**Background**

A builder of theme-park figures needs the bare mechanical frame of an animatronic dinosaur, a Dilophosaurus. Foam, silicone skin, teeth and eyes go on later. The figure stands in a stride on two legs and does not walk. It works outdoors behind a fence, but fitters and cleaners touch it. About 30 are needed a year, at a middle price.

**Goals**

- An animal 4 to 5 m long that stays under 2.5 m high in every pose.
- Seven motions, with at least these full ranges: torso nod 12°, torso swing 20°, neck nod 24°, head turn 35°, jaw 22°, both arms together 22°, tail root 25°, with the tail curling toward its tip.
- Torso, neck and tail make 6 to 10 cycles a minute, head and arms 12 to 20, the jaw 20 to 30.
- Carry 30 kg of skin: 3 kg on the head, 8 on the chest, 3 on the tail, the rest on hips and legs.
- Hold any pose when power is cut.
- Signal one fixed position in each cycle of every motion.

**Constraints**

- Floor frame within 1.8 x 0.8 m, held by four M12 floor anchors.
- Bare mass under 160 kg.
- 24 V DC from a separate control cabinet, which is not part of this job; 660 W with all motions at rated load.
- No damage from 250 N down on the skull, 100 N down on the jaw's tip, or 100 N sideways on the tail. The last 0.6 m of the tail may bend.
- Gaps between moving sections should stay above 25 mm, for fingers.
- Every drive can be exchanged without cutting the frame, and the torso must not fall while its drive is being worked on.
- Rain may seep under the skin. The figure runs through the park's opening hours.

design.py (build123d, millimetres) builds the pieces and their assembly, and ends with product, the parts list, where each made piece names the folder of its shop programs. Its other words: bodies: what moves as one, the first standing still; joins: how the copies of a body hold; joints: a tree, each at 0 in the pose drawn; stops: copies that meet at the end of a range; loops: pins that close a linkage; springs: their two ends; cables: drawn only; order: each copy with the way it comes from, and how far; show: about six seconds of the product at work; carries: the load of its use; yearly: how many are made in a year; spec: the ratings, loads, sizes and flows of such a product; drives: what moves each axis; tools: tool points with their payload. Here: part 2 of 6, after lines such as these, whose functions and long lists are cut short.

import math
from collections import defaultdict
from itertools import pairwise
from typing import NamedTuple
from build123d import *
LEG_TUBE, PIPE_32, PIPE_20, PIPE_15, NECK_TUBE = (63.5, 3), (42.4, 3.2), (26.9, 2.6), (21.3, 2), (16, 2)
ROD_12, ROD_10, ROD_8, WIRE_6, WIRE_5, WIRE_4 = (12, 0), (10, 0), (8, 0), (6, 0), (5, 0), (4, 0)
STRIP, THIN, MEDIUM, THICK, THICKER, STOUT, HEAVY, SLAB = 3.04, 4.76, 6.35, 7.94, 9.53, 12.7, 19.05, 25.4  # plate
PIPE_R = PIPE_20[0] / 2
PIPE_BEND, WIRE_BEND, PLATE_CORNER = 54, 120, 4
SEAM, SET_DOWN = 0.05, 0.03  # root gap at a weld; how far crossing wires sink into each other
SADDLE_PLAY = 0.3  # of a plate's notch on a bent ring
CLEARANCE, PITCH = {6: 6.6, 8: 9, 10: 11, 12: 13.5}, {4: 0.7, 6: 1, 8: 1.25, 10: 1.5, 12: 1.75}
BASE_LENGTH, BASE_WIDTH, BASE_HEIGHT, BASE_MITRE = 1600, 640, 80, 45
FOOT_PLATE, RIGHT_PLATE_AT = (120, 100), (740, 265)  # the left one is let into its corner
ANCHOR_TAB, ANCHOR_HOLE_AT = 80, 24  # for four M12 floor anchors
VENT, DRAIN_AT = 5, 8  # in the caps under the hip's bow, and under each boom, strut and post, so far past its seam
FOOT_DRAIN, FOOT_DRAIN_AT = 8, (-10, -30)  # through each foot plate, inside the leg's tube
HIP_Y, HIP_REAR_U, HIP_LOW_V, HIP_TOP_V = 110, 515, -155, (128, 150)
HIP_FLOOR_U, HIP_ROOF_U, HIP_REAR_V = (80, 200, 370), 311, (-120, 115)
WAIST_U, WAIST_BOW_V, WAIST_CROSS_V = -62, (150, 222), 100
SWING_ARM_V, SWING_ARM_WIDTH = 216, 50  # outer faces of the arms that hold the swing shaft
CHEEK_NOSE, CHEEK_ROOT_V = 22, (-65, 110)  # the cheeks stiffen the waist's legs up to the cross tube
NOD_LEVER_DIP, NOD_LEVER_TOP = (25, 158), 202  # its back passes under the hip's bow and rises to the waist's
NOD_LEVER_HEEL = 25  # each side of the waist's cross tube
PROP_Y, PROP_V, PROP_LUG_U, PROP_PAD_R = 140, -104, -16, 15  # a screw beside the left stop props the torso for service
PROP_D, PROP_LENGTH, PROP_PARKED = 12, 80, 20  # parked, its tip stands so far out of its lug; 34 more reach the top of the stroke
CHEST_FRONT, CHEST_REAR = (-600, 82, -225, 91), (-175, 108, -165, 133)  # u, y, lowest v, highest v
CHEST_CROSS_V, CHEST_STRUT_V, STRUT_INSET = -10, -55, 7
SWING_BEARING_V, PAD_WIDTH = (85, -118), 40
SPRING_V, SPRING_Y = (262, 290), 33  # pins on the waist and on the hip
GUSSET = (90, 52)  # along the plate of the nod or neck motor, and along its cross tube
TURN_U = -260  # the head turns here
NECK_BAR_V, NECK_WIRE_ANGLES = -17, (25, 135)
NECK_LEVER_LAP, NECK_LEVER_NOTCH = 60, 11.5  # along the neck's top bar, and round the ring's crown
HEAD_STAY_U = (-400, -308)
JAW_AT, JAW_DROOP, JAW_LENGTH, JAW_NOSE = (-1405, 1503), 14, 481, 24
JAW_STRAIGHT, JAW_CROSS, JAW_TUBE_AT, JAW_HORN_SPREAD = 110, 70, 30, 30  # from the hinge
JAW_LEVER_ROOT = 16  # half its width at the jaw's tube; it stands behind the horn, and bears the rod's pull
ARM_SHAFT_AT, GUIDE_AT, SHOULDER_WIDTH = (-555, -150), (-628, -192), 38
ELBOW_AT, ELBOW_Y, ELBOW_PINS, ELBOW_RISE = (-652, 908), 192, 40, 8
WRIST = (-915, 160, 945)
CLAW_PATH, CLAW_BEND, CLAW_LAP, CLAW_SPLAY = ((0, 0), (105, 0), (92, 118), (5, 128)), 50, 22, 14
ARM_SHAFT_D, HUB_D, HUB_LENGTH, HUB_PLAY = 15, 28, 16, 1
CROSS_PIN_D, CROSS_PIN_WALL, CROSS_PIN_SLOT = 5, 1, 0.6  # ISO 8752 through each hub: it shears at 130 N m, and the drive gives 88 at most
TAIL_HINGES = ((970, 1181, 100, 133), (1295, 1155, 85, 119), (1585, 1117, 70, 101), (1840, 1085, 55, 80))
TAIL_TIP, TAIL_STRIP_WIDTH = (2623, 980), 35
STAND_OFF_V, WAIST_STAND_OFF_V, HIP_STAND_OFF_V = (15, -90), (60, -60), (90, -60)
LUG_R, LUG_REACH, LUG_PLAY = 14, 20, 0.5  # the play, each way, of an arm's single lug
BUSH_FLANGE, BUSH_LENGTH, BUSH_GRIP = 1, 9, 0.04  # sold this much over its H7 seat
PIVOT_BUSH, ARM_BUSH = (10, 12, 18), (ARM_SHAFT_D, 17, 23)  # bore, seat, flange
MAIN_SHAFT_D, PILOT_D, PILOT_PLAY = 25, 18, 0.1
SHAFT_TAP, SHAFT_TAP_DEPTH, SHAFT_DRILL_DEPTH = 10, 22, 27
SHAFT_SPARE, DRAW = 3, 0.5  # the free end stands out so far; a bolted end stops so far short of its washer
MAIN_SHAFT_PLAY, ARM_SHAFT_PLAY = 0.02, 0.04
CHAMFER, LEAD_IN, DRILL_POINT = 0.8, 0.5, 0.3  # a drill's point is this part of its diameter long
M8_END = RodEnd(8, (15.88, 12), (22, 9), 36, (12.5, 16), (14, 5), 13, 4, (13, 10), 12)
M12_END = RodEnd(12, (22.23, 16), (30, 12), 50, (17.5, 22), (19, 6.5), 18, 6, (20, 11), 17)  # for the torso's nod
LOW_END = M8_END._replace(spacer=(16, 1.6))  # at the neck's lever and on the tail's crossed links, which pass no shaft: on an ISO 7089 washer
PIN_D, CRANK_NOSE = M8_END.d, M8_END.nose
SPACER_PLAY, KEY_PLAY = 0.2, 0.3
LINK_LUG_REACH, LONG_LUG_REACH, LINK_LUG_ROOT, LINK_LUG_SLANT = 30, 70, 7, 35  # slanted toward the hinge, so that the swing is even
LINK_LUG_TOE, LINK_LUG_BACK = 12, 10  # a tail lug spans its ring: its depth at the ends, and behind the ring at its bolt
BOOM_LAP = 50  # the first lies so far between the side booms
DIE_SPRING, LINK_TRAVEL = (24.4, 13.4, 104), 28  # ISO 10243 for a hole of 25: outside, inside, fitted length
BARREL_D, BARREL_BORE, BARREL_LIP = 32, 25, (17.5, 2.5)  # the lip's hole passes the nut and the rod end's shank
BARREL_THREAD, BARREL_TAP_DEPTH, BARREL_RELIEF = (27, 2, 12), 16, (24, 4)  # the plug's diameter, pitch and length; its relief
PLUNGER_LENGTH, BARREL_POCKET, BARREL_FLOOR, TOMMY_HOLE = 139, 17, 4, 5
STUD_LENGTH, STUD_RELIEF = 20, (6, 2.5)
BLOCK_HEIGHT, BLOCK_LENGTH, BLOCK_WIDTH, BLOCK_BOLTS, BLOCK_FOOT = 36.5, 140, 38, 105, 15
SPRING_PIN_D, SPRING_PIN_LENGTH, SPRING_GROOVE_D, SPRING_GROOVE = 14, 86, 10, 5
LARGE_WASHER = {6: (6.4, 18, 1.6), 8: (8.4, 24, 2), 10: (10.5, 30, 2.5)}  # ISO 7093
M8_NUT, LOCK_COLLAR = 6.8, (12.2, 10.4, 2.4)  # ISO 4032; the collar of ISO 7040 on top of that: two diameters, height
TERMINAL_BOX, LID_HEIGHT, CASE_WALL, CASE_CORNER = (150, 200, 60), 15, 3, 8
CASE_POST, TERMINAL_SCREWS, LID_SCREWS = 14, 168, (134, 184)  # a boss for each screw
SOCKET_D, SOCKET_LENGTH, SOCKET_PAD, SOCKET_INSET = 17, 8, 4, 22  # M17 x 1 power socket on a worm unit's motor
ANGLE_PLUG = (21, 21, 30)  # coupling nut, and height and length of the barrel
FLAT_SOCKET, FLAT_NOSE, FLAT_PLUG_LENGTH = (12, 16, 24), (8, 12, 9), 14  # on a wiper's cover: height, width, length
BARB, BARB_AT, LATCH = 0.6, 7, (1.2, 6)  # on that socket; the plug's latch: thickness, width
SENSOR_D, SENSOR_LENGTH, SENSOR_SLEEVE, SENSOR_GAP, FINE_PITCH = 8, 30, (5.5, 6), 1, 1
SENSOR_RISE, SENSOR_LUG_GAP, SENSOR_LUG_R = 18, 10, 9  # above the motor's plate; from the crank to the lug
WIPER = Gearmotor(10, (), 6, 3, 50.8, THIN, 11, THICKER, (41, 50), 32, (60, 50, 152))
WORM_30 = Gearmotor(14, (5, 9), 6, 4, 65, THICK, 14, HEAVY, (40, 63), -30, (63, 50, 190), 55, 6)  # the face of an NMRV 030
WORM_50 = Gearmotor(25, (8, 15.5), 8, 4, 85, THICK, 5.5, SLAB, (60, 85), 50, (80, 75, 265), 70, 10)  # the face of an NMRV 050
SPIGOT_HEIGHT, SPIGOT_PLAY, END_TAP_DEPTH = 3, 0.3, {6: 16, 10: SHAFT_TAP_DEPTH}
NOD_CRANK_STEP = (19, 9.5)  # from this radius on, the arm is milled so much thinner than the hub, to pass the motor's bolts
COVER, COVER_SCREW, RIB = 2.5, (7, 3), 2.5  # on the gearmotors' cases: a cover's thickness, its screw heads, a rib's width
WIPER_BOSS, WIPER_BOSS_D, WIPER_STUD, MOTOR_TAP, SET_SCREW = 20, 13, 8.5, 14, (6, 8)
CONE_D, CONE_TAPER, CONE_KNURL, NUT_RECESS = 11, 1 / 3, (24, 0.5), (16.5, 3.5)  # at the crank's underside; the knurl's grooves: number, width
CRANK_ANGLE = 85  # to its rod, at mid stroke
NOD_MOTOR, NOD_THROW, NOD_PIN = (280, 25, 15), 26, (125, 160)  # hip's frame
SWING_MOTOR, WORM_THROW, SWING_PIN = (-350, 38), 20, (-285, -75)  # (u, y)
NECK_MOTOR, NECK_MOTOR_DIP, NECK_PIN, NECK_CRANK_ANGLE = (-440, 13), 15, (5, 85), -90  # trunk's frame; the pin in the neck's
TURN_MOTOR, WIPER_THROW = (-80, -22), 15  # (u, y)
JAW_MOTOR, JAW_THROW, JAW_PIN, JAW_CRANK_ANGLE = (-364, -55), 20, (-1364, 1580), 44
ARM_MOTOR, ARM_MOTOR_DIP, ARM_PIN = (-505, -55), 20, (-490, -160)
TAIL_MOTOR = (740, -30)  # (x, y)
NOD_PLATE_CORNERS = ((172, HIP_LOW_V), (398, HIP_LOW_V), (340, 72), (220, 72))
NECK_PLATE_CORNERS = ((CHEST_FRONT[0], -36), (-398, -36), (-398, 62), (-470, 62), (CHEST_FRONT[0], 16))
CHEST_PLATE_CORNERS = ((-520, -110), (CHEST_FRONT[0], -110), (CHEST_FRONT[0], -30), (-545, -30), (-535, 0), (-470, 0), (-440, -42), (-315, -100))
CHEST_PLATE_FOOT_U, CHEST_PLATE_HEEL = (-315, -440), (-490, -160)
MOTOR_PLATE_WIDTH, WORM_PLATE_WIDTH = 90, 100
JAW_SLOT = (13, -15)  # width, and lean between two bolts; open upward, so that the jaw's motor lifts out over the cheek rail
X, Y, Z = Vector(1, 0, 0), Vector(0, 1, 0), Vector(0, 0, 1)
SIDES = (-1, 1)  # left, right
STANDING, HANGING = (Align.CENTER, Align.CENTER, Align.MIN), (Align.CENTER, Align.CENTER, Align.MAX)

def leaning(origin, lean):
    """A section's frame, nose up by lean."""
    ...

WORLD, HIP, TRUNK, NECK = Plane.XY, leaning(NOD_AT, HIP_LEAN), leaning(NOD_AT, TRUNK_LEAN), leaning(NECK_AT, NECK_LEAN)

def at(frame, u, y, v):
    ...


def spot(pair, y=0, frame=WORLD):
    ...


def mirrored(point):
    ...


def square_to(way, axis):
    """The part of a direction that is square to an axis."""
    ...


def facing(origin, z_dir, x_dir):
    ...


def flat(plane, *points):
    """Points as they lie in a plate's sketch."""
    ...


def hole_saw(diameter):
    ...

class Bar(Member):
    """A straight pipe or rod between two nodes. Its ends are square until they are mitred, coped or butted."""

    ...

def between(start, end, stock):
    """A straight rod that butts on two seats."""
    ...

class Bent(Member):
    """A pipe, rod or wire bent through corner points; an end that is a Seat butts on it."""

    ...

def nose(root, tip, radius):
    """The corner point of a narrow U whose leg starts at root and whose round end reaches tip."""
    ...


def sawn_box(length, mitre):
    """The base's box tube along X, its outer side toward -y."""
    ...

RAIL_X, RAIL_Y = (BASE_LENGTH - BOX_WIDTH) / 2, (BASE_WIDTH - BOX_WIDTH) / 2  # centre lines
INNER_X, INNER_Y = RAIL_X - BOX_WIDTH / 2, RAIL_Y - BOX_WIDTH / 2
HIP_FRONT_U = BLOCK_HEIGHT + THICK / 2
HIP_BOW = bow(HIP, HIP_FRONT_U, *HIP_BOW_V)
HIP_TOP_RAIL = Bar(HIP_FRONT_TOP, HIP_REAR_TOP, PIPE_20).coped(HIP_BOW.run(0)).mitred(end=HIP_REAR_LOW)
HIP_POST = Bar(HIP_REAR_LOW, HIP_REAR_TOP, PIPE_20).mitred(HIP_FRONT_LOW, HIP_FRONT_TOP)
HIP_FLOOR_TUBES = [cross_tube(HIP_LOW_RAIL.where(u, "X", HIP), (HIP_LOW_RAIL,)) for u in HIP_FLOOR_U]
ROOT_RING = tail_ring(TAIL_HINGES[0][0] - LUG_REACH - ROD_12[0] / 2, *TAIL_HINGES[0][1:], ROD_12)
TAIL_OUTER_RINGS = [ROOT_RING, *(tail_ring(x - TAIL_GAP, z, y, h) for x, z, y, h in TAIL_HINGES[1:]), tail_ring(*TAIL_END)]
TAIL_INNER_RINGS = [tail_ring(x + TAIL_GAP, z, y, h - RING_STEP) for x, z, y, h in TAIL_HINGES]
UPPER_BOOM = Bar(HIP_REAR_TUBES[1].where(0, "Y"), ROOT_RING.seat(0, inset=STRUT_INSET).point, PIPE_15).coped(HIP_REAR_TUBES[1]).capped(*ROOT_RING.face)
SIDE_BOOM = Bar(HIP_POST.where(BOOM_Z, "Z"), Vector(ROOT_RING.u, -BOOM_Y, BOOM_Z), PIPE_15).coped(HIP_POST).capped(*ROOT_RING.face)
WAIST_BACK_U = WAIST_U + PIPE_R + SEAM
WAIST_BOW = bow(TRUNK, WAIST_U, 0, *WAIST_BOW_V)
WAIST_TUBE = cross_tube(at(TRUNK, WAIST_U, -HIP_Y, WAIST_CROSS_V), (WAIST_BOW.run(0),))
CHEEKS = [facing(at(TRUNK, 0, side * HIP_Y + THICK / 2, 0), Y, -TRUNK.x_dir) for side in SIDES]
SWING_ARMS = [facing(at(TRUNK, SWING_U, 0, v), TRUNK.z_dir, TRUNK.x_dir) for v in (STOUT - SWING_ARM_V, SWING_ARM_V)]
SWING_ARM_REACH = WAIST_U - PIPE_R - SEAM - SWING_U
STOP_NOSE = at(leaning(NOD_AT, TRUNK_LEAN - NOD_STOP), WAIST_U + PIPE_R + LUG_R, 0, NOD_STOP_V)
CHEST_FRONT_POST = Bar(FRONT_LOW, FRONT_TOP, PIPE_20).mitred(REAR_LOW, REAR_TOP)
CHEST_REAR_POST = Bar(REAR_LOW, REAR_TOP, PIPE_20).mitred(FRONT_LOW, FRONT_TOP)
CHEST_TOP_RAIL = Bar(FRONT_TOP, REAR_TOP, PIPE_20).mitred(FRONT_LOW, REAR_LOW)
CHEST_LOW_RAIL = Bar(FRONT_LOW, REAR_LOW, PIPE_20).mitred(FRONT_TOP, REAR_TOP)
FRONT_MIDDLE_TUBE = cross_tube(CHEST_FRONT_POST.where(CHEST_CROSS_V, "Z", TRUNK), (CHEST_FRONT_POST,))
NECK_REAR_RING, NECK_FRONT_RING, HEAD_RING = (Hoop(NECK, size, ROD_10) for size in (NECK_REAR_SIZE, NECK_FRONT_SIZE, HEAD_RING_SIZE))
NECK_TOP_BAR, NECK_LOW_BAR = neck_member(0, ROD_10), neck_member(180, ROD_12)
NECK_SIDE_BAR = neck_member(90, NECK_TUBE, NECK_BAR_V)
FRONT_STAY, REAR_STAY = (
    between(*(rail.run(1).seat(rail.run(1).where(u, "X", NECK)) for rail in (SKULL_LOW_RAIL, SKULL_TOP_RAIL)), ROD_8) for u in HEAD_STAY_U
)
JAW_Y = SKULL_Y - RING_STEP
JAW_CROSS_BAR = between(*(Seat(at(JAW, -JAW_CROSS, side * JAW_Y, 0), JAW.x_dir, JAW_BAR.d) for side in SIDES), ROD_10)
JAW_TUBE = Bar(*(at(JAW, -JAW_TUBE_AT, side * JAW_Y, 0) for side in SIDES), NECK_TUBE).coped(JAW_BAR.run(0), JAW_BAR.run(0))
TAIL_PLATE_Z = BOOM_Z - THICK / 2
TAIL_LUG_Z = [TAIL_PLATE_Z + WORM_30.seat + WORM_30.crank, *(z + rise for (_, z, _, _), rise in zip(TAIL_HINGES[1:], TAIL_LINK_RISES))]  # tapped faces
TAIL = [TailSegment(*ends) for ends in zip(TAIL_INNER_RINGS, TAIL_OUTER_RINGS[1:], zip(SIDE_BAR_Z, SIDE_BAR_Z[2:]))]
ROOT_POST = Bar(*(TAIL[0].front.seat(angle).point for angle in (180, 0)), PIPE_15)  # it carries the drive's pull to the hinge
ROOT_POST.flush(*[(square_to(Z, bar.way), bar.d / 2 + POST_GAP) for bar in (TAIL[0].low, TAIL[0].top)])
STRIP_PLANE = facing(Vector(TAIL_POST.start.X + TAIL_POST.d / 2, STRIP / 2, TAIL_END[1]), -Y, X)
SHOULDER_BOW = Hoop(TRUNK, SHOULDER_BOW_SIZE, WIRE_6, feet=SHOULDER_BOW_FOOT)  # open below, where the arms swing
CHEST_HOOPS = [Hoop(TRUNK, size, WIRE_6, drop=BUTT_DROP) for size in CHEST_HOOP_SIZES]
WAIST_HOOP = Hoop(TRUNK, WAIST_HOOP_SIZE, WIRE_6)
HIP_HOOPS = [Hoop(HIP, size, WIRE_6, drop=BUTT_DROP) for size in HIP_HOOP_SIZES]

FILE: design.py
def side_stand_offs(post, hoop, heights=STAND_OFF_V):
    """From a post straight out to the hoop's side."""
    return [between(post.seat(post.where(v, "Z", hoop.frame)), hoop.seat(90, v=v), WIRE_6) for v in heights]


def top_stand_off(rail, hoop):
    """From a rail straight up to the hoop."""
    foot = rail.where(hoop.u, "X", hoop.frame)
    seat = hoop.above(foot.Y)
    return Bar(foot, seat.point, WIRE_6).butted(rail.seat(foot)).flush(end=(seat.out, hoop.d / 2 + SEAM))


BOW_STAND_OFFS = side_stand_offs(CHEST_FRONT_POST, SHOULDER_BOW)
CHEST_TOP_STAND_OFF = top_stand_off(CHEST_TOP_RAIL, CHEST_HOOPS[0])
CHEST_STAND_OFFS = side_stand_offs(CHEST_REAR_POST, CHEST_HOOPS[1])
WAIST_STAND_OFFS = side_stand_offs(WAIST_BOW.run(0), WAIST_HOOP, WAIST_STAND_OFF_V)
HIP_STAND_OFFS = side_stand_offs(HIP_BOW.run(0), HIP_HOOPS[0], HIP_STAND_OFF_V) + side_stand_offs(HIP_POST, HIP_HOOPS[2], STAND_OFF_V[1:])
HIP_TOP_STAND_OFF = top_stand_off(HIP_TOP_RAIL, HIP_HOOPS[1])
FRONT_BOOM_STAND_OFF, REAR_BOOM_STAND_OFF = (top_stand_off(UPPER_BOOM, hoop) for hoop in HIP_HOOPS[3:])

# ---------------------------------------------------------------- Pivots
# A pivot is a plane on the tapped plate's face: z along the screw, x toward the bushed lug's root.

LUG_LIFT = BUSH_FLANGE + LUG_PLAY  # from the tapped face to the bushed lug


def ring_pivots(frame, u, inner, angles, toward, v=None):
    """The two pivots between an inner ring and the outer one, which lies toward +u or -u."""
    seats = [inner.seat(abs(angle), math.copysign(1, angle), v) for angle in angles]
    return [facing(s.point + frame.x_dir * (u - inner.u) + s.out * (THICK / 2), s.out, frame.x_dir * toward) for s in seats]


NECK_PIVOTS = ring_pivots(NECK, 0, NECK_REAR_RING, (-90, 90), 1, v=0)
TURN_PIVOTS = ring_pivots(NECK, TURN_U, HEAD_RING, (0, 180), 1)
TAIL_PIVOTS = [ring_pivots(WORLD, hinge[0], ring, (0, 180), -1) for hinge, ring in zip(TAIL_HINGES, TAIL_INNER_RINGS)]
JAW_PIVOTS = [facing(spot(JAW_AT, side * (JAW_Y + THICK / 2)), Y * side, X) for side in SIDES]

# ---------------------------------------------------------------- Arms

SHOULDER_Y = CHEST_FRONT[1] + PIPE_R + SEAM + THICK  # outer face of the shoulder plate
HUB_Y = SHOULDER_Y + BUSH_FLANGE + HUB_PLAY
ARM_SHAFT_LENGTH = 2 * (HUB_Y + HUB_LENGTH)
ELBOW = leaning(ELBOW_AT, ELBOW_RISE)


class Arm:
    """An upper arm on the cross shaft and a guide bar ahead of it carry the forearm."""

    def __init__(self, side):
        out = Y * side
        shaft, guide = spot(ARM_SHAFT_AT, side * SHOULDER_Y, TRUNK), spot(GUIDE_AT, side * SHOULDER_Y, TRUNK)
        elbow, fore = at(ELBOW, 0, side * ELBOW_Y, 0), at(ELBOW, -ELBOW_PINS, side * ELBOW_Y, 0)
        self.shoulder_plate, self.elbow_plate = facing(shaft, out, guide - shaft), facing(elbow, out, fore - elbow)
        self.guide_pivot, self.fore_pivot = facing(guide, out, fore - guide), facing(fore, out, guide - fore)
        self.elbow_pivot = facing(elbow, out, shaft - elbow)
        self.hub = facing(spot(ARM_SHAFT_AT, side * HUB_Y, TRUNK), out, shaft - elbow)
        top, low, rear = (p.from_local_coords((LUG_REACH, 0, LUG_LIFT + THICK / 2)) for p in (self.guide_pivot, self.fore_pivot, self.elbow_pivot))
        self.guide = Bar(top, low, ROD_10).flush(*[(self.guide_pivot.x_dir, 0)] * 2)
        self.upper = Bar(self.hub.from_local_coords((-HUB_D / 2, 0, HUB_LENGTH / 2)), rear, ROD_12).flush(*[(self.hub.x_dir, 0)] * 2)
        root = self.elbow_plate.from_local_coords((ELBOW_PINS + LUG_R, 0, -THICK / 2))
        self.forearm = Bar(root, Vector(WRIST[0], side * WRIST[1], WRIST[2]), ROD_8).flush((self.elbow_plate.x_dir, 0))
        hand = facing(self.forearm.end, square_to(Y, self.forearm.way), self.forearm.way)
        beside = (ROD_8[0] + WIRE_4[0]) / 2
        self.claws = [hand.location * Location((-CLAW_LAP * abs(k), 0, k * beside), (180 - k * CLAW_SPLAY, 0, 0)) for k in (-1, 0, 1)]


ARMS = [Arm(side) for side in SIDES]
CLAW = Bent([Vector(*point) for point in CLAW_PATH], WIRE_4, CLAW_BEND)

# ---------------------------------------------------------------- Drives: a crank turns one way, and a rod rocks the lever


class Link:
    """A rod between two pins that stand on tapped faces in one plane.
    opposite: the second rod end, if its face lies on the rod's other side."""

    def __init__(self, first, second, normal, size=M8_END, opposite=None):
        far = (second + normal * (size.rise + opposite.rise), -normal) if opposite else (second, normal)
        self.ends, self.sizes = (facing(first, normal, second - first), facing(*far, first - second)), (size, opposite or size)
        self.size, self.centres = size, (second - first).length
        self.length = round(self.centres - 2 * (size.reach - size.engaged))
        self.place = facing((first + second) / 2 + normal * size.rise, normal, second - first).location


class Drive:
    """A gearmotor with its crank and rod. angle: from the line to the lever's pin round to the crank."""

    def __init__(self, unit, plane, throw, pin, angle=CRANK_ANGLE, size=M8_END, opposite=None):
        self.unit, self.plane, self.throw = unit, plane, throw
        self.face = plane.offset(unit.seat + unit.crank)  # the crank's top, and the lever's
        self.pin = pin - plane.z_dir * (pin - self.face.origin).dot(plane.z_dir)
        way = (self.pin - self.face.origin).normalized().rotate(Axis((0, 0, 0), plane.z_dir), angle)
        self.shaft = facing(plane.origin, plane.z_dir, -way)  # the key lies opposite the crank pin
        self.link = Link(self.face.origin + way * throw, self.pin, plane.z_dir, size, opposite)
        self.park = facing(plane.offset(unit.plate + SENSOR_RISE).origin + way * (throw + size.nose), way, -plane.z_dir)  # on the crank's nose

    def lever(self, root):
        """The plane of a lever plate: on its tapped face at the pin, x toward its root."""
        return facing(self.pin, self.plane.z_dir, root - self.pin)


def link_lug(ring, side, toward, v, reach=LINK_LUG_REACH):
    """The tapped face of a lug at height v that points inward from a ring's side, and slants toward +u or -u."""
    seat, slant = ring.seat(90, side, v), math.radians(LINK_LUG_SLANT)
    way = ring.frame.x_dir * (toward * math.sin(slant)) - seat.out * math.cos(slant)
    return facing(seat.point + way * (ring.d / 2 + SEAM + reach), ring.frame.z_dir, -way)


TURN_PLATE_V = NECK_BAR_V - THIN / 2
TURN_LUG = link_lug(HEAD_RING, -1, 1, TURN_PLATE_V + WIPER.seat + WIPER.crank)
TAIL_LUG = link_lug(TAIL_INNER_RINGS[0], -1, -1, TAIL_LUG_Z[0])
CHEST_FLOOR_V = -SWING_ARM_V + WORM_30.seat + WORM_30.crank
CHEST_PLATE_Y = -CHEST_FRONT[1] + PIPE_R + SEAM + THIN
NECK_LEVER_Y = -NECK_TOP_BAR.d / 2 - SEAM  # it laps on the left of the top bar, and its rod runs in line with that
NECK_MOTOR_Y = NECK_LEVER_Y + LOW_END.rise + M8_END.rise + WORM_30.crank + WORM_30.seat
NOD_DRIVE = Drive(WORM_50, facing(at(HIP, *NOD_MOTOR), Y, HIP.x_dir), NOD_THROW, spot(NOD_PIN, 0, HIP), size=M12_END)
SWING_DRIVE = Drive(WORM_30, facing(at(TRUNK, *SWING_MOTOR, CHEST_FLOOR_V), -TRUNK.z_dir, -TRUNK.x_dir), WORM_THROW, at(TRUNK, *SWING_PIN, 0))
NECK_DRIVE = Drive(WORM_30, facing(spot(NECK_MOTOR, NECK_MOTOR_Y, TRUNK), -Y, TRUNK.x_dir.rotate(Axis.Y, NECK_MOTOR_DIP)), WORM_THROW, spot(NECK_PIN, 0, NECK), NECK_CRANK_ANGLE, opposite=LOW_END)
TURN_DRIVE = Drive(WIPER, facing(at(NECK, *TURN_MOTOR, TURN_PLATE_V), NECK.z_dir, NECK.x_dir), WIPER_THROW, TURN_LUG.origin)
JAW_DRIVE = Drive(WIPER, facing(spot(JAW_MOTOR, -REAR_STAY.d / 2 - SEAM, NECK), -Y, -NECK.x_dir), JAW_THROW, spot(JAW_PIN), JAW_CRANK_ANGLE)
ARM_DRIVE = Drive(WIPER, facing(spot(ARM_MOTOR, CHEST_PLATE_Y, TRUNK), -Y, TRUNK.x_dir.rotate(Axis.Y, ARM_MOTOR_DIP)), WIPER_THROW, spot(ARM_PIN, 0, TRUNK))
TAIL_DRIVE = Drive(WORM_30, facing(Vector(*TAIL_MOTOR, TAIL_PLATE_Z), Z, -X), WORM_THROW, TAIL_LUG.origin)
# The spring link, along z from the shank of its rod end on the tiller toward the crank
SPRING_LINK = facing(TAIL_DRIVE.link.ends[1].from_local_coords((M8_END.reach, 0, M8_END.rise)), TAIL_DRIVE.link.ends[1].x_dir, Z)
CHAMBER = DIE_SPRING[2] + 2 * LARGE_WASHER[PIN_D][2]
POCKET_DEPTH = math.ceil(PLUNGER_LENGTH - M8_END.engaged - M8_NUT - CHAMBER + LINK_TRAVEL)
# Each link crosses one segment, from the right of the one ahead to the left of the one behind, so that the tail curls
TAIL_LINK_LUGS = [
    (link_lug(ahead, 1, 1, z, LONG_LUG_REACH), link_lug(behind, -1, -1, z))
    for ahead, behind, z in zip(TAIL_OUTER_RINGS, TAIL_INNER_RINGS[1:], TAIL_LUG_Z[1:])
]
TAIL_LINKS = [Link(first.origin, second.origin, Z, LOW_END) for first, second in TAIL_LINK_LUGS]

NOD_LEVER = NOD_DRIVE.lever(WAIST_TUBE.start)
NOD_GUSSET = facing(at(HIP, HIP_FLOOR_U[1] + MEDIUM / 2, NOD_MOTOR[1] + WORM_50.plate, HIP_LOW_V + PIPE_R + SEAM), -HIP.x_dir, HIP.z_dir)
NECK_GUSSET = facing(at(TRUNK, CHEST_FRONT[0] + PIPE_R + SEAM, NECK_MOTOR_Y - WORM_30.plate, CHEST_CROSS_V + MEDIUM / 2), -TRUNK.z_dir, TRUNK.x_dir)
NECK_LEVER = facing(spot(NECK_PIN, NECK_LEVER_Y, NECK), Y, -NECK.x_dir)
ARM_LEVER = ARM_DRIVE.lever(spot(ARM_SHAFT_AT, 0, TRUNK))
ARM_LEVER_HUB = facing(spot(ARM_SHAFT_AT, ARM_DRIVE.pin.Y + (THICK + HUB_LENGTH) / 2, TRUNK), -Y, ARM_LEVER.x_dir)
ARM_AXIS = facing(spot(ARM_SHAFT_AT, 0, TRUNK), Y, X)
ARM_HUBS = ARMS[0].hub, ARMS[1].hub, ARM_LEVER_HUB
CROSS_PINS = [facing(hub.offset(HUB_LENGTH / 2).origin, square_to(way, hub.x_dir), Y) for hub, way in zip(ARM_HUBS, (-X, -X, Z))]  # driven from the front, or from above
JAW_LEVER = JAW_DRIVE.lever(JAW_CROSS_BAR.start)
HORN_Y = JAW_DRIVE.pin.Y + THICK / 2
HORN_FEET = [JAW_CROSS_BAR.seat(JAW_CROSS_BAR.where(HORN_Y + side * JAW_HORN_SPREAD, "Y")) for side in SIDES]
HORN_TIP = JAW_LEVER.from_local_coords((LUG_REACH + ROD_8[0] / 2 + SEAM, 0, -THICK / 2))
HORN_APEX = nose(HORN_FEET[0].point - Y * HORN_Y, HORN_TIP - Y * HORN_Y, CRANK_NOSE) + Y * HORN_Y
JAW_HORN = Bent([HORN_FEET[0], HORN_APEX, HORN_FEET[1]], ROD_8, CRANK_NOSE)

# ---------------------------------------------------------------- Pieces: base


def make_base_rail():
    return sawn_box(2 * RAIL_X, BASE_MITRE)


def make_base_end():
    return sawn_box(2 * RAIL_Y, BASE_MITRE)


def make_base_cross_member():
    return sawn_box(2 * INNER_Y, 0)


def make_foot_plate():
    with BuildPart() as plate:
        with BuildSketch():
            RectangleRounded(*FOOT_PLATE, PLATE_CORNER)
        extrude(amount=MEDIUM)
        with Locations(FOOT_DRAIN_AT):
            Hole(FOOT_DRAIN / 2)
    return plate.part


def tube_cap(stock, vented=False):
    with BuildPart() as cap:
        Cylinder(stock[0] / 2 - 1, STRIP, align=STANDING)  # leaves a step for the bead
        if vented:
            Hole(VENT / 2)
    return cap.part


def make_thigh_cap():
    return tube_cap(LEG_TUBE)


def make_pipe_cap():
    return tube_cap(PIPE_20, vented=True)


def make_boom_cap():
    return tube_cap(PIPE_20)


def make_strut_cap():
    return tube_cap(PIPE_15)


def make_anchor_tab():
    with BuildPart() as tab:
        with BuildSketch() as outline:
            Polygon((0, 0), (ANCHOR_TAB, 0), (0, ANCHOR_TAB), align=None)
            fillet(outline.vertices(), PLATE_CORNER)
        extrude(amount=THICK)
        with Locations((ANCHOR_HOLE_AT, ANCHOR_HOLE_AT)):
            Hole(CLEARANCE[12] / 2)
    return tab.part


# ---------------------------------------------------------------- Pieces: lugs, levers and pads


def nosed_plate(radius, reach, thickness, hole=None, root=None, seat=False):
    """A plate under z = 0: a round nose with a hole, and a square root at x = reach."""
    root = root or radius
    with BuildPart() as plate:
        with BuildSketch():
            with BuildLine():
                CenterArc((0, 0), radius, 90, 180)
                Polyline((0, -radius), (reach, -root), (reach, root), (0, radius))
            make_face()
        extrude(amount=-thickness)
        if seat:
            CounterSinkHole(hole / 2, hole / 2 + LEAD_IN, counter_sink_angle=90)
        elif hole:
            Hole(hole / 2)
    return plate.part


def fan_plate(face, radius, corners, thickness, hole, saddles=(), seat=False):
    """A plate under a face: a round nose that widens to the corners of its root, with saddles (centre, diameter)."""
    points = [Vector(point) for point in flat(face, *corners)]
    if sum(a.cross(b).Z for a, b in pairwise(points)) < 0:
        points.reverse()
    first, last = (math.degrees(math.atan2(p.Y, p.X) + way * math.acos(radius / p.length)) for p, way in ((points[0], -1), (points[-1], 1)))
    with BuildPart() as plate:
        with BuildSketch():
            with BuildLine():
                tip = CenterArc((0, 0), radius, last, (first - last) % 360)
                Polyline(tip @ 1, *points, tip @ 0)
            make_face()
            for centre, diameter in saddles:
                with Locations(*flat(face, centre)):
                    Circle(diameter / 2, mode=Mode.SUBTRACT)
        extrude(amount=-thickness)
        if seat:
            CounterSinkHole(hole / 2, hole / 2 + LEAD_IN, counter_sink_angle=90)
        else:
            Hole(hole / 2)
    return plate.part


def spanning_lug(face, ends, diameters=(ROD_10[0],) * 2):
    """For a tail link's bolt. It is welded to two uprights, and tapped M8."""
    toward = X * math.copysign(1, face.origin.X - ends[0].X)
    toes = [end + toward * (LINK_LUG_TOE + (d - ROD_10[0]) / 2) for end, d in zip(ends, diameters)]
    heels = [end - Y * (side * (d / 2 + 1)) for side, end, d in zip(SIDES, ends, diameters)]
    back = Vector(ends[0].X, face.origin.Y) - toward * LINK_LUG_BACK
    return fan_plate(face, CRANK_NOSE, [toes[0], ends[0], heels[0], back, heels[1], ends[1], toes[1]], THICK, PIN_D, [(end, d + SADDLE_PLAY) for end, d in zip(ends, diameters)])


def ring_lug(face, ring):
    return spanning_lug(face, [ring.seat(90, side).point for side in SIDES])


def make_pin_lug():
    return nosed_plate(LUG_R, LUG_REACH, THICK, PIN_D)  # tapped M8


def make_long_lug():
    """It lies between the side booms, and its nose reaches through the root ring, clear of the root post."""
    face, front = TAIL_LINK_LUGS[0][0], ROOT_RING.u - ROOT_RING.d
    corners = spanning(SIDE_BOOM, front - BOOM_LAP / 2, BOOM_LAP, WORLD)
    return fan_plate(face, CRANK_NOSE, [X * (ROOT_RING.u + ROOT_RING.d), *corners[1::-1], *corners[:1:-1]], THICK, PIN_D)  # tapped M8


def make_tail_1_long_lug():
    return ring_lug(TAIL_LINK_LUGS[1][0], TAIL[0].rear)


def make_tail_2_long_lug():
    return ring_lug(TAIL_LINK_LUGS[2][0], TAIL[1].rear)


def make_link_lug():
    return ring_lug(TAIL_LINK_LUGS[0][1], TAIL[1].front)


def make_tail_3_link_lug():
    return ring_lug(TAIL_LINK_LUGS[1][1], TAIL[2].front)


def make_tail_4_link_lug():
    return ring_lug(TAIL_LINK_LUGS[2][1], TAIL[3].front)


def make_tail_tiller():
    return spanning_lug(TAIL_LUG, [TAIL[0].front.seat(90).point, ROOT_POST.start], (TAIL[0].front.d, ROOT_POST.d))


def make_sensor_lug():
    return nosed_plate(SENSOR_LUG_R, SENSOR_RISE - SEAM, THIN, SENSOR_D)  # tapped M8 x 1


def make_bush_lug():
    return nosed_plate(LUG_R, LUG_REACH, THICK, PIVOT_BUSH[1], seat=True)  # reamed H7


def cheek(bore):
    return fan_plate(CHEEKS[0], CHEEK_NOSE, [at(TRUNK, WAIST_BACK_U, 0, v) for v in CHEEK_ROOT_V], THICK, bore, seat=True)  # reamed H7


def make_nod_cheek():
    return cheek(MAIN_SHAFT_D)


def make_nod_seat_cheek():
    return cheek(PILOT_D)


def make_nod_stop():
    reach = HIP_FRONT_U - PIPE_R - SEAM - HIP.to_local_coords(STOP_NOSE).X
    return nosed_plate(LUG_R, reach, STOUT, root=SWING_ARM_WIDTH / 2)


def make_prop_lug():
    return nosed_plate(LUG_R, PROP_Y - HIP_Y - STOUT / 2 - SEAM, STOUT, PROP_D)  # tapped M12


def make_prop_pad():
    return nosed_plate(PROP_PAD_R, PROP_Y - HIP_Y - PIPE_R - SEAM, STOUT)


def make_nod_lever():
    """It sits on the waist's cross tube and butts on the bow above, so that it twists neither."""
    root = (WAIST_U, WAIST_CROSS_V - NOD_LEVER_HEEL), (WAIST_U, WAIST_CROSS_V + NOD_LEVER_HEEL), (WAIST_BACK_U, WAIST_BOW_V[0]), (WAIST_BACK_U, NOD_LEVER_TOP)
    corners = [spot(point, 0, TRUNK) for point in (*root, NOD_LEVER_DIP)]
    return fan_plate(NOD_LEVER, M12_END.nose, corners, STOUT, M12_END.d, [(WAIST_TUBE.start, hole_saw(PIPE_20[0]))])  # tapped M12


def make_jaw_lever():
    """It sits on the jaw's tube; the horn's bend is welded into the step behind its nose."""
    (tube,), beside = flat(JAW_LEVER, JAW_TUBE.start), JAW_HORN.d / 2 + SEAM
    side = math.copysign(1, tube[1])
    across = Vector(-tube[1], tube[0]).normalized() * (side * JAW_LEVER_ROOT)
    outline = (LUG_REACH, -side * LUG_R), (LUG_REACH, side * beside), (2 * LUG_REACH, side * beside), Vector(tube) - across, Vector(tube) + across, (LUG_REACH, side * 1.5 * LUG_R)
    corners = [JAW_LEVER.from_local_coords(tuple(point)) for point in outline]
    return fan_plate(JAW_LEVER, LUG_R, corners, THICK, PIN_D, [(JAW_TUBE.start, JAW_TUBE.d + 2 * SEAM)])  # tapped M8


def make_arm_lever():
    corners = [ARM_LEVER_HUB.from_local_coords((-HUB_D / 4, side * (HUB_D / 2 + 1))) for side in SIDES]
    return fan_plate(ARM_LEVER, CRANK_NOSE, corners, THICK, PIN_D, [(ARM_LEVER_HUB.origin, HUB_D + 2 * SEAM)])  # tapped M8


def make_neck_lever():
    """It laps along the neck's top bar, takes the ring's crown in a notch, and reaches down to the edge of the turn motor's plate."""
    ring, crown = NECK_REAR_RING.u, NECK_REAR_RING.above(NECK_LEVER_Y - THICK / 2).point
    tip, toe = NECK_TOP_BAR.where(ring - NECK_LEVER_LAP, "X", NECK), TURN_MOTOR[0] + MOTOR_PLATE_WIDTH / 2 + SEAM
    top = crown + NECK.x_dir * NECK_LEVER_NOTCH, crown - NECK.x_dir * NECK_LEVER_NOTCH, tip + NECK.z_dir * (NECK_TOP_BAR.d / 2)
    foot = (toe, TURN_PLATE_V + 2 * LUG_R), (toe, TURN_PLATE_V), (toe + LUG_R, TURN_PLATE_V)
    corners = [*top, tip - NECK.z_dir * LUG_R, *(spot(point, 0, NECK) for point in foot)]
    return fan_plate(NECK_LEVER, LUG_R, corners, THICK, PIN_D, [(crown, NECK_LEVER_NOTCH)])  # tapped M8

def make_head_tiller():
    """Two arms from the turn rod's bolt: one to the side of the head's ring, one to the stay in the middle."""
    (centre,) = flat(TURN_LUG, REAR_STAY.start)
    arms = ((LINK_LUG_REACH, 0), (math.hypot(*centre) - REAR_STAY.d / 2 - SEAM, math.degrees(math.atan2(centre[1], centre[0]))))
    with BuildPart() as plate:
        with BuildSketch():
            Circle(CRANK_NOSE)
            for reach, angle in arms:
                Polygon((0, -CRANK_NOSE), (reach, -LINK_LUG_ROOT), (reach, LINK_LUG_ROOT), (0, CRANK_NOSE), rotation=angle, align=None)
        extrude(amount=-THICK)
        Hole(PIN_D / 2)  # tapped M8
    return plate.part


def make_gusset():
    with BuildPart() as gusset:
        with BuildSketch() as outline:
            Polygon((0, 0), (GUSSET[0], 0), (GUSSET[0], LUG_R), (LUG_R, GUSSET[1]), (0, GUSSET[1]), align=None)
            fillet(outline.vertices(), PLATE_CORNER)
        extrude(amount=MEDIUM)
    return gusset.part


def make_upper_swing_arm():
    return nosed_plate(SWING_ARM_WIDTH / 2, SWING_ARM_REACH, THICK, MAIN_SHAFT_D, seat=True)  # reamed H7


def make_lower_swing_arm():
    """It carries the chest's weight, and runs on past the shaft as the lever that the swing drive pushes against."""
    (pin,) = flat(SWING_ARMS[0], SWING_DRIVE.pin)
    length, angle = math.hypot(*pin), math.degrees(math.atan2(pin[1], pin[0]))
    with BuildPart() as arm:
        with BuildSketch():
            Circle(SWING_ARM_WIDTH / 2)
            Rectangle(SWING_ARM_REACH, SWING_ARM_WIDTH, align=(Align.MIN, Align.CENTER))
            with Locations((pin[0] / 2, pin[1] / 2)):
                SlotCenterToCenter(length, 2 * LUG_R + THICK, rotation=angle)
        extrude(amount=-STOUT)
        CounterSinkHole(PILOT_D / 2, PILOT_D / 2 + LEAD_IN, counter_sink_angle=90)  # reamed H7
        with Locations(pin):
            Hole(PIN_D / 2)  # tapped M8
    return arm.part


def make_nod_pad():
    with BuildPart() as pad:
        with BuildSketch():
            RectangleRounded(BLOCK_LENGTH, PAD_WIDTH, PLATE_CORNER)
        extrude(amount=STOUT)
        with GridLocations(BLOCK_BOLTS, 0, 2, 1):
            Hole(SHAFT_TAP / 2)  # tapped M10, for a UCP205
    return pad.part


def make_swing_pad():
    """Two bars between the chest's rear posts, one for each pillow block, and an upright between them."""
    with BuildPart() as pad:
        with BuildSketch() as outline:
            with Locations(*[(0, v) for v in SWING_BEARING_V]):
                Rectangle(2 * (CHEST_REAR[1] - PIPE_R - SEAM), PAD_WIDTH)
            with Locations((0, sum(SWING_BEARING_V) / 2)):
                Rectangle(PAD_WIDTH, SWING_BEARING_V[0] - SWING_BEARING_V[1])
            fillet(outline.vertices(), PLATE_CORNER)
        extrude(amount=STOUT)
        with Locations(*[(0, v) for v in SWING_BEARING_V]), GridLocations(BLOCK_BOLTS, 0, 2, 1):
            Hole(SHAFT_TAP / 2)  # tapped M10, for two UCP205
    return pad.part


def make_shoulder_plate():
    span = math.dist(ARM_SHAFT_AT, GUIDE_AT)
    with BuildPart() as plate:
        with BuildSketch():
            with Locations((span / 2, 0)):
                SlotCenterToCenter(span, SHOULDER_WIDTH)
        extrude(amount=-THICK)
        CounterSinkHole(ARM_BUSH[1] / 2, ARM_BUSH[1] / 2 + LEAD_IN, counter_sink_angle=90)  # reamed H7
        with Locations((span, 0)):
            Hole(PIN_D / 2)  # tapped M8
    return plate.part


def make_elbow_plate():
    with BuildPart() as plate:
        with BuildSketch() as outline:
            Circle(LUG_R)
            Rectangle(ELBOW_PINS + LUG_R, 2 * LUG_R, align=(Align.MIN, Align.CENTER))
            chamfer(outline.vertices().group_by(Axis.X)[-1], LUG_R / 2)
        extrude(amount=-THICK)
        with Locations((0, 0), (ELBOW_PINS, 0)):
            Hole(PIN_D / 2)  # tapped M8
    return plate.part


def make_tail_strip():
    ((length, drop),), half = flat(STRIP_PLANE, spot(TAIL_TIP)), TAIL_STRIP_WIDTH / 2
    with BuildPart() as strip:
        with BuildSketch() as outline:
            Polygon((0, -half), (length, drop - half), (length, drop + half), (0, half), align=None)
            fillet(outline.vertices().group_by(Axis.X)[-1], PLATE_CORNER)
        extrude(amount=STRIP)
    return strip.part


def make_terminal_tray():
    with BuildPart() as tray:
        with BuildSketch():
            RectangleRounded(*TERMINAL_BOX[:2], CASE_CORNER)
        extrude(amount=STRIP)
        with GridLocations(0, TERMINAL_SCREWS, 1, 2):
            Hole(CLEARANCE[6] / 2)
    return tray.part


# ---------------------------------------------------------------- Pieces: motor plates, each in its gearmotor's frame


def mounting_holes(unit):
    return PolarLocations(unit.circle / 2, unit.screws, start_angle=180 / unit.screws)


def motor_plate(drive, corners, saddles=(), slot=None):
    unit = drive.unit
    with BuildPart() as plate:
        with BuildSketch() as outline:
            Polygon(*flat(drive.plane, *corners), align=None)
            fillet(outline.vertices(), PLATE_CORNER)
            for centre in flat(drive.plane, *saddles):
                with Locations(centre):
                    Circle(hole_saw(PIPE_20[0]) / 2, mode=Mode.SUBTRACT)
            if slot:
                Rectangle(slot[0], MOTOR_PLATE_WIDTH, rotation=slot[1], align=(Align.CENTER, Align.MAX), mode=Mode.SUBTRACT)
        extrude(amount=unit.plate)
        Hole((unit.spigot + SPIGOT_PLAY) / 2 if unit.spigot else unit.shaft)  # takes a worm box's spigot, or clears a wiper's boss
        with mounting_holes(unit):
            Hole(CLEARANCE[unit.screw] / 2)
    return plate.part


def spanning(bar, middle, width, frame):
    """The corners of a plate that fits between a bar on the left side and its twin."""
    inset = bar.d / 2 / math.sqrt(1 - bar.way.Y**2) + SEAM
    left = [bar.where(middle + way * width / 2, "X", frame) + Y * inset for way in SIDES]
    return [*left, *map(mirrored, left[::-1])]


def make_nod_motor_plate():
    return motor_plate(NOD_DRIVE, [spot(p, 0, HIP) for p in NOD_PLATE_CORNERS], [tube.start for tube in HIP_FLOOR_TUBES[1:]])


def make_swing_motor_plate():
    return motor_plate(SWING_DRIVE, spanning(CHEST_LOW_RAIL, SWING_MOTOR[0], WORM_PLATE_WIDTH, TRUNK))


def make_neck_motor_plate():
    return motor_plate(NECK_DRIVE, [spot(p, 0, TRUNK) for p in NECK_PLATE_CORNERS], [FRONT_MIDDLE_TUBE.start])


def make_turn_motor_plate():
    return motor_plate(TURN_DRIVE, spanning(NECK_SIDE_BAR, TURN_MOTOR[0], MOTOR_PLATE_WIDTH, NECK))


def make_jaw_motor_plate():
    """It laps on the left of the two stays, which leaves room on the right to draw the motor's boss out of it."""
    front, rear = (u + way * REAR_STAY.d / 2 for way, u in zip(SIDES, HEAD_STAY_U))
    low, high = (JAW_MOTOR[1] + way * MOTOR_PLATE_WIDTH / 2 for way in SIDES)
    return motor_plate(JAW_DRIVE, [at(NECK, u, 0, v) for u, v in ((front, low), (rear, low), (rear, high), (front, high))], slot=JAW_SLOT)


def make_chest_plate():
    corners = (*CHEST_PLATE_CORNERS, *((u, CHEST_FLOOR_V) for u in CHEST_PLATE_FOOT_U), CHEST_PLATE_HEEL)
    return motor_plate(ARM_DRIVE, [spot(p, 0, TRUNK) for p in corners])


def make_tail_motor_plate():
    return motor_plate(TAIL_DRIVE, spanning(SIDE_BOOM, TAIL_MOTOR[0], WORM_PLATE_WIDTH, WORLD))


# ---------------------------------------------------------------- Pieces: cranks, with the pin toward -x


def crank_outline(boss, throw, tip=CRANK_NOSE):
    lean = math.asin((boss - tip) / throw)
    big, small = (Vector(x - r * math.sin(lean), r * math.cos(lean)) for x, r in ((0, boss), (-throw, tip)))
    with BuildSketch() as outline:
        with BuildLine():
            ThreePointArc(mirrored(big), (boss, 0), big)
            Line(big, small)
            ThreePointArc(small, (-throw - tip, 0), mirrored(small))
            Line(mirrored(small), mirrored(big))
        make_face()
    return outline.sketch


def keyed_crank(unit, throw, size=M8_END, step=None):
    boss = unit.key[1] + SET_SCREW[1]
    with BuildPart() as crank:
        extrude(crank_outline(boss, throw, size.nose), amount=unit.crank)
        if step:
            with Locations((-step[0], 0)):
                Box(2 * throw, 2 * boss, step[1], align=(Align.MAX, Align.CENTER, Align.MIN), mode=Mode.SUBTRACT)
        with Locations(Rot(180, 0, 0)):
            CounterSinkHole(unit.shaft / 2, unit.shaft / 2 + LEAD_IN, counter_sink_angle=90)  # reamed H7
        Box(unit.key[1] + KEY_PLAY, unit.key[0], unit.crank, align=(Align.MIN, Align.CENTER, Align.MIN), mode=Mode.SUBTRACT)  # keyway DIN 6885
        with Locations(Location((0, 0, unit.crank / 2), (0, 90, 0))):
            Cylinder(SET_SCREW[0] / 2, 2 * boss, align=STANDING, mode=Mode.SUBTRACT)  # tapped M6, over the key
        with Locations((-throw, 0)):
            Hole(size.d / 2)  # tapped
    return crank.part


def wiper_crank(throw):
    with BuildPart() as crank:
        extrude(crank_outline(LUG_R, throw), amount=WIPER.crank)
        Cone(CONE_D / 2, (CONE_D - CONE_TAPER * WIPER.crank) / 2, WIPER.crank, align=STANDING, mode=Mode.SUBTRACT)  # bored 1:3, for the wiper's shaft
        with Locations((0, 0, WIPER.crank)):
            Cylinder(NUT_RECESS[0] / 2, NUT_RECESS[1], align=HANGING, mode=Mode.SUBTRACT)
        with Locations((-throw, 0)):
            Hole(PIN_D / 2)  # tapped M8
    return crank.part


def make_nod_crank():
    return keyed_crank(WORM_50, NOD_THROW, M12_END, NOD_CRANK_STEP)


def make_worm_crank():
    return keyed_crank(WORM_30, WORM_THROW)


def make_wiper_crank():
    return wiper_crank(WIPER_THROW)


def make_jaw_crank():
    return wiper_crank(JAW_THROW)


def link_rod(link, length=None):
    """Threaded at both ends."""
    with BuildPart() as rod:
        Cylinder(link.size.d / 2, length or link.length, rotation=(0, 90, 0))
    return rod.part


# ---------------------------------------------------------------- Pieces: turned


def main_shaft(fork, seat):
    """Its shoulder is z = 0. The pilot below goes into a plate of the thickness seat, and is tapped M10."""
    length, end = round((fork[1].origin - fork[0].origin).length + SHAFT_SPARE), -round(seat - DRAW, 1)
    core, pilot, outside = (SHAFT_TAP - PITCH[SHAFT_TAP]) / 2, (PILOT_D - PILOT_PLAY) / 2, (MAIN_SHAFT_D - MAIN_SHAFT_PLAY) / 2
    hole = (0, SHAFT_DRILL_DEPTH + 2 * DRILL_POINT * core), (core, SHAFT_DRILL_DEPTH), (core, SHAFT_TAP_DEPTH), (SHAFT_TAP / 2, SHAFT_TAP_DEPTH), (SHAFT_TAP / 2, 0)
    steps = (pilot - CHAMFER, end), (pilot, end + CHAMFER), (pilot, 0), (outside - CHAMFER, 0), (outside, CHAMFER), (outside, length - CHAMFER), (outside - CHAMFER, length)
    with BuildPart() as shaft:
        with BuildSketch(Plane.XZ):
            Polygon(*[(r, end + depth) for r, depth in hole], *steps, (0, length), align=None)
        revolve(axis=Axis.Z)
    return shaft.part


def make_nod_shaft():
    return main_shaft(CHEEKS, THICK)


def make_swing_shaft():
    return main_shaft(SWING_ARMS, STOUT)


def make_arm_shaft():
    """Its three cross holes are drilled in one jig, and so clock both arms to the lever."""
    with BuildPart() as shaft:
        Cylinder((ARM_SHAFT_D - ARM_SHAFT_PLAY) / 2, ARM_SHAFT_LENGTH)
        chamfer(shaft.edges().filter_by(GeomType.CIRCLE), CHAMFER)
        with Locations(*[ARM_AXIS.location.inverse() * pin.location for pin in CROSS_PINS]):
            Cylinder(CROSS_PIN_D / 2, HUB_D, mode=Mode.SUBTRACT)
    return shaft.part


def make_arm_hub():
    with BuildPart() as hub:
        Cylinder(HUB_D / 2, HUB_LENGTH, align=STANDING)
        chamfer(hub.edges().filter_by(GeomType.CIRCLE), CHAMFER)
        Hole(ARM_SHAFT_D / 2)  # reamed H7
        chamfer(hub.edges().filter_by(GeomType.CIRCLE).group_by(SortBy.RADIUS)[0], LEAD_IN)
        with Locations((0, 0, HUB_LENGTH / 2)):
            Cylinder(CROSS_PIN_D / 2, 2 * HUB_D, rotation=(90, 0, 0), mode=Mode.SUBTRACT)
    return hub.part


def rod_spacer(size):
    with BuildPart() as spacer:
        Cylinder(size.spacer[0] / 2, size.spacer[1], align=STANDING)
        Hole((size.d + SPACER_PLAY) / 2)
    return spacer.part


def make_rod_spacer():
    return rod_spacer(M8_END)


def make_nod_rod_spacer():
    return rod_spacer(M12_END)


def make_link_barrel():
    """The inside of its lip is z = 0."""
    (hole, lip), (thread_d, _, thread_length) = BARREL_LIP, BARREL_THREAD
    with BuildPart() as barrel:
        with Locations((0, 0, -lip)):
            Cylinder(BARREL_D / 2, lip + CHAMBER + thread_length, align=STANDING)
        chamfer(barrel.edges().group_by(Axis.Z)[0], CHAMFER)
        Hole(hole / 2)
        with Locations((0, 0, CHAMBER + thread_length)):
            Cylinder(BARREL_BORE / 2, CHAMBER + thread_length, align=HANGING, mode=Mode.SUBTRACT)
            Cylinder(thread_d / 2, BARREL_TAP_DEPTH, align=HANGING, mode=Mode.SUBTRACT)  # tapped M27 x 2
    return barrel.part


def make_link_plug():
    """Its face, z = 0, shuts the barrel's chamber; the pocket takes the rod's end when the link is pushed."""
    (thread_d, _, shoulder), back = BARREL_THREAD, POCKET_DEPTH + BARREL_FLOOR
    with BuildPart() as plug:
        Cylinder(thread_d / 2, shoulder - BARREL_RELIEF[1], align=STANDING)  # M27 x 2
        Cylinder(BARREL_RELIEF[0] / 2, shoulder, align=STANDING)
        with Locations((0, 0, shoulder)):
            Cylinder(BARREL_D / 2, back - shoulder, align=STANDING)
        with Locations((0, 0, back)):
            Cylinder(STUD_RELIEF[0] / 2, STUD_RELIEF[1], align=STANDING)
        with Locations((0, 0, back + STUD_LENGTH)):
            Cylinder(PIN_D / 2, STUD_LENGTH - STUD_RELIEF[1], align=HANGING)  # M8
        rims = plug.edges().filter_by(GeomType.CIRCLE).group_by(Axis.Z)
        chamfer(rims[0] + rims[-1], CHAMFER)
        Cylinder(BARREL_POCKET / 2, POCKET_DEPTH, align=STANDING, mode=Mode.SUBTRACT)
        with Locations((0, 0, (shoulder + back) / 2)):
            Cylinder(TOMMY_HOLE / 2, 2 * BARREL_D, rotation=(0, 90, 0), mode=Mode.SUBTRACT)  # for a tommy bar; it also drains the link
    return plug.part


def make_spring_pin():
    with BuildPart() as pin:
        Cylinder(SPRING_PIN_D / 2, SPRING_PIN_LENGTH)
        chamfer(pin.edges().filter_by(GeomType.CIRCLE), CHAMFER)
        for side in SIDES:  # a groove for each hook
            with BuildSketch(Plane.XY.offset(side * SPRING_Y)):
                Circle(SPRING_PIN_D)
                Circle(SPRING_GROOVE_D / 2, mode=Mode.SUBTRACT)
            extrude(amount=SPRING_GROOVE / 2, both=True, mode=Mode.SUBTRACT)
    return pin.part


# ---------------------------------------------------------------- Bought: gearmotors (their insides are left out)


def socket_at(unit):
    """The face that a gearmotor's plug meets, z outward: on the wiper's gear cover, or beside the motor's end cap.
    There x is the way of the cord. The nod's socket faces up, into the open between the hip's rear cross tubes."""
    if unit is WIPER:
        return Plane((-FLAT_SOCKET[2] / 2, 0, -unit.case[1] - FLAT_SOCKET[0] / 2), x_dir=-Z, z_dir=-X)
    out = -Y if unit is WORM_50 else -Z
    return Plane(Vector(unit.motor[2] - SOCKET_INSET, unit.worm, -unit.case[1] / 2) + out * (unit.motor[0] / 2 + SOCKET_PAD), x_dir=X, z_dir=out)


def make_wiper_motor():
    (radius, depth), (can, start, end) = WIPER.case, WIPER.motor
    axis = Plane((0, WIPER.worm, -(WIPER_BOSS + depth) / 2), x_dir=Y, z_dir=X)
    with BuildPart() as case:
        with Locations((0, 0, -depth)):
            Cylinder(radius, depth - WIPER_BOSS, align=STANDING)  # gear head and its cover
        chamfer(case.edges().filter_by(GeomType.CIRCLE), 5)
        with BuildSketch(Plane.XY.offset(3 * COVER - depth)):
            Circle(2 * radius)
            Circle(radius - 1, mode=Mode.SUBTRACT)
        extrude(amount=1, mode=Mode.SUBTRACT)  # the cover's seam
        with Locations((0, 0, -depth)), PolarLocations(radius - 10, 4, start_angle=45):
            Cylinder(COVER_SCREW[0] / 2, COVER_SCREW[1] / 2, align=HANGING)  # its rivets
        with Locations((0, 0, -WIPER_BOSS)):
            Cylinder(WIPER.shaft - 1, WIPER_BOSS + SPIGOT_HEIGHT, align=STANDING)  # shaft boss
            with mounting_holes(WIPER):
                Cylinder(WIPER_BOSS_D / 2, WIPER_BOSS, align=STANDING)
            with PolarLocations(WIPER.circle / 4, 2 * WIPER.screws):
                Box(WIPER.circle / 2, RIB, WIPER_BOSS / 2, align=STANDING)  # ribs
        with BuildSketch(Plane(axis.origin, x_dir=X, z_dir=Z)):  # worm tunnel, brush plate, magnet can and bearing cap
            r = can / 2
            Polygon((-30, 0), (-30, 10), (start - 22, 13), (start - 8, r - 4), (start - 8, r), (start, r), (start, r - 1), (end - 20, r - 1), (end - 12, r - 8), (end - 12, 11), (end, 9), (end, 0), align=None)
        revolve(axis=Axis(axis.origin, X))
        with Locations(axis.offset(end - 12)), GridLocations(can / 2 + 4, 0, 2, 1):
            Cylinder(COVER_SCREW[0] / 2, COVER_SCREW[1], align=STANDING)  # the can's two long screws
        with Locations(socket_at(WIPER)):  # three-pole socket, keyed by its barb
            Box(*FLAT_SOCKET, align=HANGING)
            Box(*FLAT_NOSE, align=HANGING, mode=Mode.SUBTRACT)
        with BuildSketch(socket_at(WIPER) * Plane.XZ.location):
            Polygon(*[(FLAT_SOCKET[0] / 2 + x, z - BARB_AT) for x, z in ((0, 0), (BARB, 0), (0, 4 * BARB))], align=None)
        extrude(amount=LATCH[1] / 2, both=True)
        with mounting_holes(WIPER):
            Hole(WIPER.screw / 2, MOTOR_TAP)  # tapped M6
        with Locations((0, 0, 8 - depth)):
            Cylinder(WIPER.shaft / 2 + 1.05, 2 * depth, align=STANDING, mode=Mode.SUBTRACT)
    return case.part


def make_wiper_shaft():
    """The cone begins below the crank and ends short of the washer, so that only the knurl bears."""
    journal, top = WIPER.shaft + 2, WIPER.crank - NUT_RECESS[1] - DRAW
    foot, (grooves, width) = (CONE_D - journal) / CONE_TAPER, CONE_KNURL
    with BuildPart() as shaft:
        with Locations((0, 0, WIPER.seat + foot)):
            Cylinder(journal / 2, WIPER.seat + foot + WIPER.case[1] - 8.1, align=HANGING)
            Cone(journal / 2, (CONE_D - CONE_TAPER * top) / 2, top - foot, align=STANDING)
        with Locations((0, 0, WIPER.seat)), PolarLocations(CONE_D / 2, grooves), Locations(Rot(0, -math.degrees(math.atan(CONE_TAPER / 2)), 0)):
            Box(width, width, WIPER.crank, rotation=(0, 0, 45), align=STANDING, mode=Mode.SUBTRACT)
        with Locations((0, 0, WIPER.seat)):
            Cylinder(PIN_D / 2, WIPER.crank + WIPER_STUD, align=STANDING)  # M8
    return shaft.part


def worm_gearmotor(unit):
    """A ribbed worm box, a planetary stage on its input flange, and a permanent-magnet motor."""
    (radius, depth), (can, start, end) = unit.case, unit.motor
    side, r, rib = math.copysign(1, unit.worm), can / 2, 5
    height, centre = radius + abs(unit.worm) + 0.65 * radius, Vector(0, unit.worm, -depth / 2)
    back = depth - COVER - COVER_SCREW[1]
    with BuildPart() as case:
        with BuildSketch():
            with Locations((0, side * (height / 2 - radius))):
                RectangleRounded(2 * radius, height, 8)
        extrude(amount=-back)
        with Locations((0, side * (height / 2 - radius), -back)), GridLocations(0, 3 * rib, 1, int(height / rib / 3) - 1):
            Box(2 * radius, 2 * rib - 1, 2 * rib, mode=Mode.SUBTRACT)  # between the cooling ribs
        with BuildSketch(Plane(centre, x_dir=X, z_dir=Z)):
            stage = start + 0.25 * (end - start)
            Polygon((0, 0), (0, 0.6 * r), (start - 6, 0.6 * r), (start - 6, r), (stage, r), (stage, r - 2), (end - 34, r - 2), (end - 34, r), (end - 5, r), (end, r - 5), (end, 0), align=None)
        revolve(axis=Axis(centre, X))
        Cylinder(unit.spigot / 2, SPIGOT_HEIGHT, align=STANDING)  # h8
        chamfer(case.faces().filter_by(Plane.XY).sort_by(Axis.Z)[-1].edges(), LEAD_IN)
        with Locations((0, 0, rib - back)):  # the wheel's cover, and its screws
            Cylinder(unit.circle / 2 + rib, rib + COVER, align=HANGING)
        with Locations((0, 0, -back - COVER)), mounting_holes(unit):
            Cylinder(COVER_SCREW[0] / 2, COVER_SCREW[1], align=HANGING)
        with Locations(Plane(centre + X * end, x_dir=Y, z_dir=X)), GridLocations(r + rib, 0, 2, 1):
            Cylinder(COVER_SCREW[0] / 2, COVER_SCREW[1], align=STANDING)  # the motor's two long screws
        with Locations(socket_at(unit)):  # keyed power socket on its pad
            Box(ANGLE_PLUG[0], ANGLE_PLUG[0], 2 * SOCKET_PAD, align=HANGING)
            Cylinder(SOCKET_D / 2, SOCKET_LENGTH, align=STANDING)
        with mounting_holes(unit):
            Hole(unit.screw / 2, MOTOR_TAP)  # tapped
        Hole(unit.shaft / 2 + 2.05, depth - 2 * rib)
    return case.part


def worm_shaft(unit):
    """With its key and its tapped end (DIN 332 D), as it is supplied."""
    journal = unit.crank - DRAW
    with BuildPart() as shaft:
        with Locations((0, 0, unit.seat)):
            Cylinder(unit.shaft / 2 + 2, unit.seat + unit.case[1] - 10.1, align=HANGING)
            Cylinder(unit.shaft / 2, journal, align=STANDING)
        chamfer(shaft.edges().group_by(Axis.Z)[-1], CHAMFER)
        with Locations((0, 0, unit.seat + journal / 2)):
            Box(unit.key[1], unit.key[0], round(journal - 2), align=(Align.MIN, Align.CENTER, Align.CENTER))
        with Locations((0, 0, unit.seat + journal)):
            Hole(unit.end_bolt / 2, END_TAP_DEPTH[unit.end_bolt])  # tapped
    return shaft.part


def make_worm_gearmotor():
    return worm_gearmotor(WORM_30)


def make_worm_shaft():
    return worm_shaft(WORM_30)


def make_nod_gearmotor():
    return worm_gearmotor(WORM_50)


def make_nod_gearmotor_shaft():
    return worm_shaft(WORM_50)
